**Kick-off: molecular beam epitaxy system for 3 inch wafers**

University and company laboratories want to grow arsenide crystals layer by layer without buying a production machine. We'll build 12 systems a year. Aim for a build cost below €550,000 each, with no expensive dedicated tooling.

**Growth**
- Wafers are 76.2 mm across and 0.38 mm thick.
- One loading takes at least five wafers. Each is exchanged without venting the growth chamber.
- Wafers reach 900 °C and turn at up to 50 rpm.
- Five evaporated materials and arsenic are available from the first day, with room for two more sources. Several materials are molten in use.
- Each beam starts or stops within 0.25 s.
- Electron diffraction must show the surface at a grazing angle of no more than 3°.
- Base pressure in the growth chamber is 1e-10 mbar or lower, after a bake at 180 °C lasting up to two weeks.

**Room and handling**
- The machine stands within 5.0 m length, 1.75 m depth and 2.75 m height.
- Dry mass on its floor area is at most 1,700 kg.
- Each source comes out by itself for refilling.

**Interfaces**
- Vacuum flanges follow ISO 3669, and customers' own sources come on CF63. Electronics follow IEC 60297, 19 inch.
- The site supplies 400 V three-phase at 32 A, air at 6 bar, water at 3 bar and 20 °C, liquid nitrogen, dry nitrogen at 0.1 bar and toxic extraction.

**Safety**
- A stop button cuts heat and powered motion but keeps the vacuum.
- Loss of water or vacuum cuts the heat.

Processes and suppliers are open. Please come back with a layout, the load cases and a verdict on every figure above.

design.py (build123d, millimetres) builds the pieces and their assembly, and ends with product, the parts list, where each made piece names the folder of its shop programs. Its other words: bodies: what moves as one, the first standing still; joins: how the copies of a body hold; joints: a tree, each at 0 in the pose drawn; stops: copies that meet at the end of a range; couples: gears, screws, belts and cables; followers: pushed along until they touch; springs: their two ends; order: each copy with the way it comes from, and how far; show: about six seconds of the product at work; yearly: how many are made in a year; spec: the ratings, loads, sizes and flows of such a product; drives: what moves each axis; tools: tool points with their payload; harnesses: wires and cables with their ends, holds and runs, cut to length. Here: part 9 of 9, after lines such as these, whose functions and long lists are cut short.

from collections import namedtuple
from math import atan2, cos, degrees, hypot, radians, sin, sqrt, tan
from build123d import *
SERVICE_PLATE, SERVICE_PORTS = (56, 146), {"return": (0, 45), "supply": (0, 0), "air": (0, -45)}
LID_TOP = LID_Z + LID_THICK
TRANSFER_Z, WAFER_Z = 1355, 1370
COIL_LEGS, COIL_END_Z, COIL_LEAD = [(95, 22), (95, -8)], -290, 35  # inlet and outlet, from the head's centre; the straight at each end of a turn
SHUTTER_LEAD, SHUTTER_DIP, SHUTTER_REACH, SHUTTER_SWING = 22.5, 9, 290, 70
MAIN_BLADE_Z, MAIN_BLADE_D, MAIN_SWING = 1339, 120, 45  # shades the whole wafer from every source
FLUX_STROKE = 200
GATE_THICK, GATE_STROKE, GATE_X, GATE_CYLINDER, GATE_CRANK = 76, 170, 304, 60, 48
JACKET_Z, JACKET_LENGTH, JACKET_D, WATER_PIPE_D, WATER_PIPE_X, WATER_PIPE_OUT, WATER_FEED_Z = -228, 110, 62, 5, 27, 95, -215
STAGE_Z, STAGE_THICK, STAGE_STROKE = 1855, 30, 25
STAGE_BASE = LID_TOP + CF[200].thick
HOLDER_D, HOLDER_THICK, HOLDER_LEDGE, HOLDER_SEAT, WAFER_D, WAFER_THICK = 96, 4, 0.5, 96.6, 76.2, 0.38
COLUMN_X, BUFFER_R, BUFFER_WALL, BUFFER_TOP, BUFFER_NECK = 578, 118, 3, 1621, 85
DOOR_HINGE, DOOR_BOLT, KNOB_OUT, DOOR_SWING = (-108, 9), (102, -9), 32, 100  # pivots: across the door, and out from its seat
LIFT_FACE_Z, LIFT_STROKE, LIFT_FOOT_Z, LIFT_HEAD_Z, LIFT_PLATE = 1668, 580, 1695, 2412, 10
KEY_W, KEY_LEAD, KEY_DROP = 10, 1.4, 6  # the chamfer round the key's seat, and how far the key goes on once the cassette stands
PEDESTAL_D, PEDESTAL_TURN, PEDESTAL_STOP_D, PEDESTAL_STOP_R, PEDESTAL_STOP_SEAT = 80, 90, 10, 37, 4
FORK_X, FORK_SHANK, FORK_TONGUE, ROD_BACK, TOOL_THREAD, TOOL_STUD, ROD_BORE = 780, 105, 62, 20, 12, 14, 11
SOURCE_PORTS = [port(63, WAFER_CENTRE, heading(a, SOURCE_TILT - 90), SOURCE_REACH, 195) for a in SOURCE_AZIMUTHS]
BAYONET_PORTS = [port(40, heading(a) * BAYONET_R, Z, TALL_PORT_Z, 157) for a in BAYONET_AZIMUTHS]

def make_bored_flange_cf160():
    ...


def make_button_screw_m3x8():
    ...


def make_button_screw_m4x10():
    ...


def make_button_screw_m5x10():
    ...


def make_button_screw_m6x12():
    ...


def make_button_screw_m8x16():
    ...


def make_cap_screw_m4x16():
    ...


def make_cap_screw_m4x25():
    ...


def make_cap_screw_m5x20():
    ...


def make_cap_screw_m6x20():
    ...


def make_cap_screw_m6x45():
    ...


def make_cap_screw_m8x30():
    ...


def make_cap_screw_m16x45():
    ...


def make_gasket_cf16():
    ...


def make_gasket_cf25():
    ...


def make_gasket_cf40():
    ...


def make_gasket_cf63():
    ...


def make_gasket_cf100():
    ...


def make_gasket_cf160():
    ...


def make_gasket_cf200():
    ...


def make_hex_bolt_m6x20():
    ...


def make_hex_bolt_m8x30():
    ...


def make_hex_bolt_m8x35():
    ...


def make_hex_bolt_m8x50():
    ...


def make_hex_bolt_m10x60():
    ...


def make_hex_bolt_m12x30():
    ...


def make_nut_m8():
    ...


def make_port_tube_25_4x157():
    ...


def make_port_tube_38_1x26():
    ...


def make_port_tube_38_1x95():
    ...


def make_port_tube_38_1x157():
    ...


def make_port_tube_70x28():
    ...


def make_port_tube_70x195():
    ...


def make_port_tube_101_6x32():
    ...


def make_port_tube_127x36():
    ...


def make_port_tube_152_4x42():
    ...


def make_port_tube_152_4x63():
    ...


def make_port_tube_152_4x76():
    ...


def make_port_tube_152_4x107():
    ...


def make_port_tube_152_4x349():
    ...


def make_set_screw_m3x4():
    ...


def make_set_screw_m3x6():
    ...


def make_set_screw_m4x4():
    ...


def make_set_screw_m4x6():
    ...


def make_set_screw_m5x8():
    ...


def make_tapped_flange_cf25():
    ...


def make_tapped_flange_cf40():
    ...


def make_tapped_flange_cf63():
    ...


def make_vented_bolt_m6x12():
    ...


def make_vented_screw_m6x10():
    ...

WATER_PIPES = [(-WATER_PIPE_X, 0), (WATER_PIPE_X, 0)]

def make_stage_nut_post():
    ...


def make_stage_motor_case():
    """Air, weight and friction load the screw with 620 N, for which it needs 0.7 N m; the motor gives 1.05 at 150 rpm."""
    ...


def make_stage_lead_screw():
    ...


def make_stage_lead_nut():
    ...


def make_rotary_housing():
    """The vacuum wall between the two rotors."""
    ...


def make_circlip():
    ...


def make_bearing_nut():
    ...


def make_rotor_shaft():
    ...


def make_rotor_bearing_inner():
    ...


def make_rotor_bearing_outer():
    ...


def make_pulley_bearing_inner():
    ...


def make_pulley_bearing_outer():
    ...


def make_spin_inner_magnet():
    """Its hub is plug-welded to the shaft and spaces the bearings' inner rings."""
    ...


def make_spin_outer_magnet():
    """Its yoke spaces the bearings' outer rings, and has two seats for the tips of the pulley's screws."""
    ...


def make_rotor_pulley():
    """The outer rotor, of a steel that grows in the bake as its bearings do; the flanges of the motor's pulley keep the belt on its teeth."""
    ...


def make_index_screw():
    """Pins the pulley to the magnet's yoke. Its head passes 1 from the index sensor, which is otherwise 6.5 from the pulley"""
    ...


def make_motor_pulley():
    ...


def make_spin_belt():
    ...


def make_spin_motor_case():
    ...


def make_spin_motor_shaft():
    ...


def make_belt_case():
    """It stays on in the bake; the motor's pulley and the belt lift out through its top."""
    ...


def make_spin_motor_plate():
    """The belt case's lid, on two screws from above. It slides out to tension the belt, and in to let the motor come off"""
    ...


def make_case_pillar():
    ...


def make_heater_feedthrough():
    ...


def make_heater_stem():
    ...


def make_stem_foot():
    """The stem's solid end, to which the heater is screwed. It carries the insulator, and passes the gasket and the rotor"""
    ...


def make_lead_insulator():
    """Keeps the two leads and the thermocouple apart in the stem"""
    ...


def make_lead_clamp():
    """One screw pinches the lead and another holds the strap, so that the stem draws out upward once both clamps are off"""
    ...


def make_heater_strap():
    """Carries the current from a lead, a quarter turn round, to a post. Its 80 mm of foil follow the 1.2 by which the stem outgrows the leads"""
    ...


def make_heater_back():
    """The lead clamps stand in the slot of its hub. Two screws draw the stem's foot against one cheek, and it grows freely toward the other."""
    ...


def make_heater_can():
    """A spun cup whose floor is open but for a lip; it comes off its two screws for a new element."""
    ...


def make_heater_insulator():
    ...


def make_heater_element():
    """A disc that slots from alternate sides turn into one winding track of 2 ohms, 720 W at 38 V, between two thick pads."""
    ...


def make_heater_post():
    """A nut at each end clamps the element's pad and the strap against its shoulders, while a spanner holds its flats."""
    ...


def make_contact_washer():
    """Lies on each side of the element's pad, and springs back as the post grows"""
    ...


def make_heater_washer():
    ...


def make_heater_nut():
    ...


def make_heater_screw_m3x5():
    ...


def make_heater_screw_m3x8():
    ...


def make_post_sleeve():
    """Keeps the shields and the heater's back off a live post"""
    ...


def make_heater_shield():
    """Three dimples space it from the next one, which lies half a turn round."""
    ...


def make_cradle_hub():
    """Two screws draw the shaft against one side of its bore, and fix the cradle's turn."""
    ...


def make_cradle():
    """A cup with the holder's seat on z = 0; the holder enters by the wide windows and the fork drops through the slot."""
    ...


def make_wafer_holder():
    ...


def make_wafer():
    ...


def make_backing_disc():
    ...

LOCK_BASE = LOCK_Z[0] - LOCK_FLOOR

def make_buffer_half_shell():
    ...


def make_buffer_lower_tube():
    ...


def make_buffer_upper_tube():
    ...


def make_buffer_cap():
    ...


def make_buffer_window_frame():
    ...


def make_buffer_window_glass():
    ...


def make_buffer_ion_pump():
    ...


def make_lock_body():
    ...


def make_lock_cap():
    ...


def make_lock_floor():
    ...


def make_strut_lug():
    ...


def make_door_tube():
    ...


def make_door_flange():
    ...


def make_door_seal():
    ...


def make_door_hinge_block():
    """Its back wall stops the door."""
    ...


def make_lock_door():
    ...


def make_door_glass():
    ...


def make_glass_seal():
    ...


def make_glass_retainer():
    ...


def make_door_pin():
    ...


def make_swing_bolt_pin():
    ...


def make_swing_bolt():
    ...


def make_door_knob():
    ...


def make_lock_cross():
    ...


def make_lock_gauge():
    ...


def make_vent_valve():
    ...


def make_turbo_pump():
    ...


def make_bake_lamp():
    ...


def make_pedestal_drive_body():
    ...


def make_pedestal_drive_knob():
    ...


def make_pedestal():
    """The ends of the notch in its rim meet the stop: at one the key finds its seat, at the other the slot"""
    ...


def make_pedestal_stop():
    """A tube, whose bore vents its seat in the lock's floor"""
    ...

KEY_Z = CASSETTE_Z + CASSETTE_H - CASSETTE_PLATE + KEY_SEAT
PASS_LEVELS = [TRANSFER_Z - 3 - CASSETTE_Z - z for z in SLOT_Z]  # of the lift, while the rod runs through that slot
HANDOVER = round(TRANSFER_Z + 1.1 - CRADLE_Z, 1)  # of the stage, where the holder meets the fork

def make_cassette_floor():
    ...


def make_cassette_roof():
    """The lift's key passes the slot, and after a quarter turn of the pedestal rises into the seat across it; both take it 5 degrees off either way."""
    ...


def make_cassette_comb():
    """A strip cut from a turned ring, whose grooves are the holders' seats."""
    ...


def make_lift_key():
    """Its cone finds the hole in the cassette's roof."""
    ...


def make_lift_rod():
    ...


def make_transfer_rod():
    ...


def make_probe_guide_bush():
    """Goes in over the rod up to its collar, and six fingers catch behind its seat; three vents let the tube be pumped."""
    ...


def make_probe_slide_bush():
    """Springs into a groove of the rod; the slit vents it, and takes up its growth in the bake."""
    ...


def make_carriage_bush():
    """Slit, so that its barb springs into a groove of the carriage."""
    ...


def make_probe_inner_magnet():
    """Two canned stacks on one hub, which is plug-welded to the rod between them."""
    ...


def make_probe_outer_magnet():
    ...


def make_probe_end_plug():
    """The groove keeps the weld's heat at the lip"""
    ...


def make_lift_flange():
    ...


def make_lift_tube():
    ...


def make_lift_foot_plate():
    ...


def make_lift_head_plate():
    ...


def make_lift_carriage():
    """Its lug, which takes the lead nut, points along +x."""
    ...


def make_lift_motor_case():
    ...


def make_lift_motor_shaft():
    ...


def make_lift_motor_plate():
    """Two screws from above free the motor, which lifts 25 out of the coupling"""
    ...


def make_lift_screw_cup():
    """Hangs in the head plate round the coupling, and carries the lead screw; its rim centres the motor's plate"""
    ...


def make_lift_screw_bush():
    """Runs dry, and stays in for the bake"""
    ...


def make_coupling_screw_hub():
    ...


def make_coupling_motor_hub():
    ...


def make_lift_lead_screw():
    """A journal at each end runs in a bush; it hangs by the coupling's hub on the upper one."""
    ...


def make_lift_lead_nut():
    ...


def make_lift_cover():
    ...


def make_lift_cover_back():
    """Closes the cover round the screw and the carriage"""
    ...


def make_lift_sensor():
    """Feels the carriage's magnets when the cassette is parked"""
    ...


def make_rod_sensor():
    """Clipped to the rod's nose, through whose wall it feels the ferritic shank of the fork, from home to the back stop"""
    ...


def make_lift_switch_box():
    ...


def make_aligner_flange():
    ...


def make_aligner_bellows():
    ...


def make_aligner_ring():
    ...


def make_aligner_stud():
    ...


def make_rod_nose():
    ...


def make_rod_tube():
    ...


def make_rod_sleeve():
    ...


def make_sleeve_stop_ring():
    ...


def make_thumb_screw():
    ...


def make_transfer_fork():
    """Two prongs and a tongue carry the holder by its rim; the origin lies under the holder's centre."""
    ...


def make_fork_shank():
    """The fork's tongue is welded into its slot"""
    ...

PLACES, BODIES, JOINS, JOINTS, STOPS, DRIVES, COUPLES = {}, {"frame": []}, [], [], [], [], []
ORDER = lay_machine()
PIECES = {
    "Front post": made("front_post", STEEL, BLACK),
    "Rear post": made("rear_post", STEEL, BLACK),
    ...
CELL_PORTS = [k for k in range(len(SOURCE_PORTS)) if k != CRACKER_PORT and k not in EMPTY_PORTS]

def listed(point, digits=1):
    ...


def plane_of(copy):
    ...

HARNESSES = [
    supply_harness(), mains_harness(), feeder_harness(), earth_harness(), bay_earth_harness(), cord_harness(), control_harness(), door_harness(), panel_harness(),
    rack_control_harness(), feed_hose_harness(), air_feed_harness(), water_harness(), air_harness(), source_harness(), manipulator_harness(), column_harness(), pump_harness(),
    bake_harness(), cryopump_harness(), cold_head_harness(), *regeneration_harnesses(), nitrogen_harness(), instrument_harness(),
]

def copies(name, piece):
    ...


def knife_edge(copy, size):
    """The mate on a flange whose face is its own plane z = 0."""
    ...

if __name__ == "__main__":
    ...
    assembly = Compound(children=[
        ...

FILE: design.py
        *copies("Stage nut post", make_stage_nut_post()),  # Stage nut post
        *copies("Stage motor case", make_stage_motor_case()),  # Stage motor case
        *copies("Stage lead screw", make_stage_lead_screw()),  # Stage lead screw
        *copies("Stage lead nut", make_stage_lead_nut()),  # Stage lead nut
        *copies("Rotary housing", make_rotary_housing()),  # Rotary housing
        *copies("Bearing nut", make_bearing_nut()),  # Bearing nut

        *copies("Circlip", make_circlip()),  # Circlip
        *copies("Rotor shaft", make_rotor_shaft()),  # Rotor shaft
        *copies("Rotor bearing inner", make_rotor_bearing_inner()),  # Rotor bearing inner
        *copies("Rotor bearing outer", make_rotor_bearing_outer()),  # Rotor bearing outer
        *copies("Pulley bearing inner", make_pulley_bearing_inner()),  # Pulley bearing inner
        *copies("Pulley bearing outer", make_pulley_bearing_outer()),  # Pulley bearing outer
        *copies("Spin inner magnet", make_spin_inner_magnet()),  # Spin inner magnet
        *copies("Spin outer magnet", make_spin_outer_magnet()),  # Spin outer magnet
        *copies("Rotor pulley", make_rotor_pulley()),  # Rotor pulley
        *copies("Index screw", make_index_screw()),  # Index screw
        *copies("Motor pulley", make_motor_pulley()),  # Motor pulley
        *copies("Spin belt", make_spin_belt()),  # Spin belt
        *copies("Spin motor case", make_spin_motor_case()),  # Spin motor case
        *copies("Spin motor shaft", make_spin_motor_shaft()),  # Spin motor shaft
        *copies("Belt case", make_belt_case()),  # Belt case
        *copies("Spin motor plate", make_spin_motor_plate()),  # Spin motor plate
        *copies("Case pillar", make_case_pillar()),  # Case pillar
        *copies("Heater feedthrough", make_heater_feedthrough()),  # Heater feedthrough
        *copies("Heater stem", make_heater_stem()),  # Heater stem
        *copies("Stem foot", make_stem_foot()),  # Stem foot
        *copies("Lead insulator", make_lead_insulator()),  # Lead insulator
        *copies("Lead clamp", make_lead_clamp()),  # Lead clamp
        *copies("Heater strap", make_heater_strap()),  # Heater strap
        *copies("Heater back", make_heater_back()),  # Heater back
        *copies("Heater can", make_heater_can()),  # Heater can
        *copies("Heater insulator", make_heater_insulator()),  # Heater insulator
        *copies("Heater element", make_heater_element()),  # Heater element
        *copies("Heater post", make_heater_post()),  # Heater post
        *copies("Heater nut", make_heater_nut()),  # Heater nut
        *copies("Heater washer", make_heater_washer()),  # Heater washer
        *copies("Contact washer", make_contact_washer()),  # Contact washer
        *copies("Heater screw M3x5", make_heater_screw_m3x5()),  # Heater screw M3x5
        *copies("Heater screw M3x8", make_heater_screw_m3x8()),  # Heater screw M3x8
        *copies("Post sleeve", make_post_sleeve()),  # Post sleeve
        *copies("Heater shield", make_heater_shield()),  # Heater shield
        *copies("Cradle hub", make_cradle_hub()),  # Cradle hub
        *copies("Cradle", make_cradle()),  # Cradle
        *copies("Wafer holder", make_wafer_holder()),  # Wafer holder
        *copies("Wafer", make_wafer()),  # Wafer
        *copies("Backing disc", make_backing_disc()),  # Backing disc
        *copies("Buffer half shell", make_buffer_half_shell()),  # Buffer half shell
        *copies("Buffer lower tube", make_buffer_lower_tube()),  # Buffer lower tube
        *copies("Buffer upper tube", make_buffer_upper_tube()),  # Buffer upper tube
        *copies("Buffer cap", make_buffer_cap()),  # Buffer cap
        *copies("Buffer window frame", make_buffer_window_frame()),  # Buffer window frame
        *copies("Buffer window glass", make_buffer_window_glass()),  # Buffer window glass
        *copies("Buffer ion pump", make_buffer_ion_pump()),  # Buffer ion pump
        *copies("Lock body", make_lock_body()),  # Lock body
        *copies("Lock cap", make_lock_cap()),  # Lock cap
        *copies("Lock floor", make_lock_floor()),  # Lock floor
        *copies("Strut lug", make_strut_lug()),  # Strut lug
        *copies("Door tube", make_door_tube()),  # Door tube
        *copies("Door flange", make_door_flange()),  # Door flange
        *copies("Door seal", make_door_seal()),  # Door seal
        *copies("Door hinge block", make_door_hinge_block()),  # Door hinge block
        *copies("Lock door", make_lock_door()),  # Lock door
        *copies("Door glass", make_door_glass()),  # Door glass
        *copies("Glass seal", make_glass_seal()),  # Glass seal
        *copies("Glass retainer", make_glass_retainer()),  # Glass retainer
        *copies("Door pin", make_door_pin()),  # Door pin
        *copies("Swing bolt pin", make_swing_bolt_pin()),  # Swing bolt pin
        *copies("Swing bolt", make_swing_bolt()),  # Swing bolt
        *copies("Door knob", make_door_knob()),  # Door knob
        *copies("Lock cross", make_lock_cross()),  # Lock cross
        *copies("Lock gauge", make_lock_gauge()),  # Lock gauge
        *copies("Vent valve", make_vent_valve()),  # Vent valve
        *copies("Turbo pump", make_turbo_pump()),  # Turbo pump
        *copies("Bake lamp", make_bake_lamp()),  # Bake lamp
        *copies("Pedestal drive body", make_pedestal_drive_body()),  # Pedestal drive body
        *copies("Pedestal drive knob", make_pedestal_drive_knob()),  # Pedestal drive knob
        *copies("Pedestal", make_pedestal()),  # Pedestal
        *copies("Pedestal stop", make_pedestal_stop()),  # Pedestal stop
        *copies("Cassette floor", make_cassette_floor()),  # Cassette floor
        *copies("Cassette roof", make_cassette_roof()),  # Cassette roof
        *copies("Cassette comb", make_cassette_comb()),  # Cassette comb
        *copies("Lift key", make_lift_key()),  # Lift key
        *copies("Lift rod", make_lift_rod()),  # Lift rod
        *copies("Transfer rod", make_transfer_rod()),  # Transfer rod
        *copies("Probe guide bush", make_probe_guide_bush()),  # Probe guide bush
        *copies("Probe slide bush", make_probe_slide_bush()),  # Probe slide bush
        *copies("Carriage bush", make_carriage_bush()),  # Carriage bush
        *copies("Probe inner magnet", make_probe_inner_magnet()),  # Probe inner magnet
        *copies("Probe outer magnet", make_probe_outer_magnet()),  # Probe outer magnet
        *copies("Probe end plug", make_probe_end_plug()),  # Probe end plug
        *copies("Lift flange", make_lift_flange()),  # Lift flange
        *copies("Lift tube", make_lift_tube()),  # Lift tube
        *copies("Lift foot plate", make_lift_foot_plate()),  # Lift foot plate
        *copies("Lift head plate", make_lift_head_plate()),  # Lift head plate
        *copies("Lift carriage", make_lift_carriage()),  # Lift carriage
        *copies("Lift motor case", make_lift_motor_case()),  # Lift motor case
        *copies("Lift motor shaft", make_lift_motor_shaft()),  # Lift motor shaft
        *copies("Lift motor plate", make_lift_motor_plate()),  # Lift motor plate
        *copies("Lift screw cup", make_lift_screw_cup()),  # Lift screw cup
        *copies("Lift screw bush", make_lift_screw_bush()),  # Lift screw bush
        *copies("Coupling screw hub", make_coupling_screw_hub()),  # Coupling screw hub
        *copies("Coupling motor hub", make_coupling_motor_hub()),  # Coupling motor hub
        *copies("Lift lead screw", make_lift_lead_screw()),  # Lift lead screw
        *copies("Lift lead nut", make_lift_lead_nut()),  # Lift lead nut
        *copies("Lift cover", make_lift_cover()),  # Lift cover
        *copies("Lift cover back", make_lift_cover_back()),  # Lift cover back
        *copies("Lift switch box", make_lift_switch_box()),  # Lift switch box
        *copies("Lift sensor", make_lift_sensor()),  # Lift sensor
        *copies("Rod sensor", make_rod_sensor()),  # Rod sensor
        *copies("Aligner flange", make_aligner_flange()),  # Aligner flange
        *copies("Aligner bellows", make_aligner_bellows()),  # Aligner bellows
        *copies("Aligner ring", make_aligner_ring()),  # Aligner ring
        *copies("Aligner stud", make_aligner_stud()),  # Aligner stud
        *copies("Rod nose", make_rod_nose()),  # Rod nose
        *copies("Rod tube", make_rod_tube()),  # Rod tube
        *copies("Rod sleeve", make_rod_sleeve()),  # Rod sleeve
        *copies("Sleeve stop ring", make_sleeve_stop_ring()),  # Sleeve stop ring
        *copies("Thumb screw", make_thumb_screw()),  # Thumb screw
        *copies("Transfer fork", make_transfer_fork()),  # Transfer fork
        *copies("Fork shank", make_fork_shank()),  # Fork shank
        *copies("Bored flange CF160", make_bored_flange_cf160()),  # Bored flange CF160
        *copies("Button screw M3x8", make_button_screw_m3x8()),  # Button screw M3x8
        *copies("Button screw M4x10", make_button_screw_m4x10()),  # Button screw M4x10
        *copies("Button screw M5x10", make_button_screw_m5x10()),  # Button screw M5x10
        *copies("Button screw M6x12", make_button_screw_m6x12()),  # Button screw M6x12
        *copies("Button screw M8x16", make_button_screw_m8x16()),  # Button screw M8x16
        *copies("Cap screw M4x16", make_cap_screw_m4x16()),  # Cap screw M4x16
        *copies("Cap screw M4x25", make_cap_screw_m4x25()),  # Cap screw M4x25
        *copies("Cap screw M5x20", make_cap_screw_m5x20()),  # Cap screw M5x20
        *copies("Cap screw M6x20", make_cap_screw_m6x20()),  # Cap screw M6x20
        *copies("Cap screw M6x45", make_cap_screw_m6x45()),  # Cap screw M6x45
        *copies("Cap screw M8x30", make_cap_screw_m8x30()),  # Cap screw M8x30
        *copies("Cap screw M16x45", make_cap_screw_m16x45()),  # Cap screw M16x45
        *copies("Gasket CF16", make_gasket_cf16()),  # Gasket CF16
        *copies("Gasket CF25", make_gasket_cf25()),  # Gasket CF25
        *copies("Gasket CF40", make_gasket_cf40()),  # Gasket CF40
        *copies("Gasket CF63", make_gasket_cf63()),  # Gasket CF63
        *copies("Gasket CF100", make_gasket_cf100()),  # Gasket CF100
        *copies("Gasket CF160", make_gasket_cf160()),  # Gasket CF160
        *copies("Gasket CF200", make_gasket_cf200()),  # Gasket CF200
        *copies("Hex bolt M6x20", make_hex_bolt_m6x20()),  # Hex bolt M6x20
        *copies("Hex bolt M8x30", make_hex_bolt_m8x30()),  # Hex bolt M8x30
        *copies("Hex bolt M8x35", make_hex_bolt_m8x35()),  # Hex bolt M8x35
        *copies("Hex bolt M8x50", make_hex_bolt_m8x50()),  # Hex bolt M8x50
        *copies("Hex bolt M10x60", make_hex_bolt_m10x60()),  # Hex bolt M10x60
        *copies("Hex bolt M12x30", make_hex_bolt_m12x30()),  # Hex bolt M12x30
        *copies("Nut M8", make_nut_m8()),  # Nut M8
        *copies("Port tube 25.4x157", make_port_tube_25_4x157()),  # Port tube 25.4x157
        *copies("Port tube 38.1x26", make_port_tube_38_1x26()),  # Port tube 38.1x26
        *copies("Port tube 38.1x95", make_port_tube_38_1x95()),  # Port tube 38.1x95
        *copies("Port tube 38.1x157", make_port_tube_38_1x157()),  # Port tube 38.1x157
        *copies("Port tube 70x28", make_port_tube_70x28()),  # Port tube 70x28
        *copies("Port tube 70x195", make_port_tube_70x195()),  # Port tube 70x195
        *copies("Port tube 101.6x32", make_port_tube_101_6x32()),  # Port tube 101.6x32
        *copies("Port tube 127x36", make_port_tube_127x36()),  # Port tube 127x36
        *copies("Port tube 152.4x42", make_port_tube_152_4x42()),  # Port tube 152.4x42
        *copies("Port tube 152.4x63", make_port_tube_152_4x63()),  # Port tube 152.4x63
        *copies("Port tube 152.4x76", make_port_tube_152_4x76()),  # Port tube 152.4x76
        *copies("Port tube 152.4x107", make_port_tube_152_4x107()),  # Port tube 152.4x107
        *copies("Port tube 152.4x349", make_port_tube_152_4x349()),  # Port tube 152.4x349
        *copies("Set screw M3x4", make_set_screw_m3x4()),  # Set screw M3x4
        *copies("Set screw M3x6", make_set_screw_m3x6()),  # Set screw M3x6
        *copies("Set screw M4x4", make_set_screw_m4x4()),  # Set screw M4x4
        *copies("Set screw M4x6", make_set_screw_m4x6()),  # Set screw M4x6
        *copies("Set screw M5x8", make_set_screw_m5x8()),  # Set screw M5x8
        *copies("Tapped flange CF25", make_tapped_flange_cf25()),  # Tapped flange CF25
        *copies("Tapped flange CF40", make_tapped_flange_cf40()),  # Tapped flange CF40
        *copies("Tapped flange CF63", make_tapped_flange_cf63()),  # Tapped flange CF63
        *copies("Vented bolt M6x12", make_vented_bolt_m6x12()),  # Vented bolt M6x12
        *copies("Vented screw M6x10", make_vented_screw_m6x10()),  # Vented screw M6x10
    ])

product = {
    "name": "Molecular beam epitaxy system",
    "yearly": 12,
    "pieces": PIECES,
    "bodies": BODIES,
    "joins": JOINS,
    "joints": JOINTS,
    "stops": STOPS,
    "couples": COUPLES,
    "followers": [{"joint": "cassette", "between": ["Cassette floor-1", "Pedestal-1"], "toward": -1}],
    "drives": DRIVES,
    "springs": [{"copy": "Stage bellows-1", "from": ["frame", [0, 0, STAGE_BASE]], "to": ["stage lift", [0, 0, STAGE_Z]]}],
    "tools": [
        {"on": "Cradle-1", "at": [0, 0, WAFER_Z], "payload_kg": 0.2},
        {"on": "Transfer fork-1", "at": [FORK_X, 0, TRANSFER_Z], "payload_kg": 0.2},
        {"on": "Lift key-1", "at": [COLUMN_X, 0, KEY_Z], "payload_kg": 1},
    ],
    "order": ORDER,
    "harnesses": HARNESSES,
    "show": [
        {"move": {"lock door": DOOR_SWING, "pedestal": PEDESTAL_TURN}, "seconds": 0.5},
        {"move": {"lock door": 0, "pedestal": 0}, "seconds": 0.5},
        {"move": {"lock gate": GATE_STROKE, "pump gate": GATE_STROKE}, "seconds": 0.3},
        {"move": {"cassette lift": -LIFT_STROKE - KEY_DROP}, "seconds": 0.6},
        {"move": {"cassette lift": PASS_LEVELS[-2]}, "seconds": 0.6},
        {"move": {"lock gate": 0, "transfer gate": GATE_STROKE}, "seconds": 0.3},
        {"move": {"transfer rod.slide": FORK_X}, "seconds": 1},
        {"move": {"stage lift": HANDOVER}, "seconds": 0.3},
        {"move": {"stage lift": 0}, "seconds": 0.3},
        {"move": {"transfer rod.slide": 0}, "seconds": 1},
        {"move": {"transfer gate": 0, "cassette lift": 0, "flux gauge": FLUX_STROKE, **{name: SHUTTER_SWING for name in BODIES if name.startswith("shutter")}}, "seconds": 0.5},
        {"move": {"flux gauge": 0}, "seconds": 0.4},
        {"move": {"main shutter": MAIN_SWING}, "seconds": 0.3},
        {"move": {"wafer rotation": 450}, "seconds": 1.3, "steady": True},
    ],
    "spec": {
        "grams": 1500000,
        "size": [4520, None, 2470],
        "vacuum": ["Chamber shell-1", "Buffer half shell-1", "Lock body-1"],
        "mates": [
            knife_edge("Tapped flange CF63-1", 63),
            knife_edge("Cell flange-1", 63),
            knife_edge("Port stub CF25-1", 25),
            knife_edge("Port stub CF40-1", 40),
            knife_edge("Port stub CF63-1", 63),
            knife_edge("Port stub CF100-1", 100),
            knife_edge("Port stub CF160-1", 160),
            knife_edge("Bored flange CF160-1", 160),
            knife_edge("Stage flange-1", 200),
            knife_edge("Aligner flange-1", 63),
            ["Chamber lid-1", "CF200 flange", [0, 0, LID_TOP], [0, 0, 1]],
            ["Lock floor-1", "CF16 flange", [COLUMN_X, 0, LOCK_BASE], [0, 0, -1]],
            ["Wafer holder-1", "wafer pocket 76.2"],
            ["Blank panel 3U-1", "rack 19"],
        ],
        "wetted": ["Crucible-1", "Cell outer foil-1", "Shutter blade-1", "Main shutter blade-1", "Wafer holder-1", "Cradle-1", "Source shroud-1", "Cryopanel inner shell-1"],
        "meets": ["As", "Ga", "Al", "In"],
        "hot": {"Heater element-1": 1250, **{f"Cell filament-{k + 1}": 1500 for k in range(len(CELL_PORTS))}},
        "flows": [
            {"of": "air", "bar": 6, "bore": 6, **{end: listed(plane_of("Service bulkhead-1").from_local_coords((*SERVICE_PORTS["air"], z))) for end, z in (("in", -39), ("out", 23))}},
            {"of": "water", "bar": 3, "bore": 4, **{end: listed(SOURCE_PORTS[0].face.from_local_coords((x, y, WATER_PIPE_OUT - 3))) for end, (x, y) in zip(("out", "in"), WATER_PIPES)}},
            {"of": "water", "bar": 3, "bore": 5, **{end: listed(plane_of("Shroud coil-1").from_local_coords((x, y, COIL_END_Z + 3))) for end, (x, y) in zip(("in", "out"), COIL_LEGS)}},
            {"of": "liquid nitrogen", "bar": 1.5, "bore": 10, **{end: listed(p.face.offset(185).origin) for end, p in zip(("in", "out"), BAYONET_PORTS)}},
        ],
        "loads": [  # of the air on the lid and on the stage's bellows
            {"on": "Chamber lid-1", "newtons": 17000, "way": [0, 0, -1]},
            {"on": "Stage plate-1", "newtons": 350, "way": [0, 0, -1]},
        ],
        "mbar": 5e-11, "bake_c": 200, "wafer": WAFER_D, "range_c": [20, 1000], "rpm": 60, "volts": 400, "watts": 15000,
    },
}
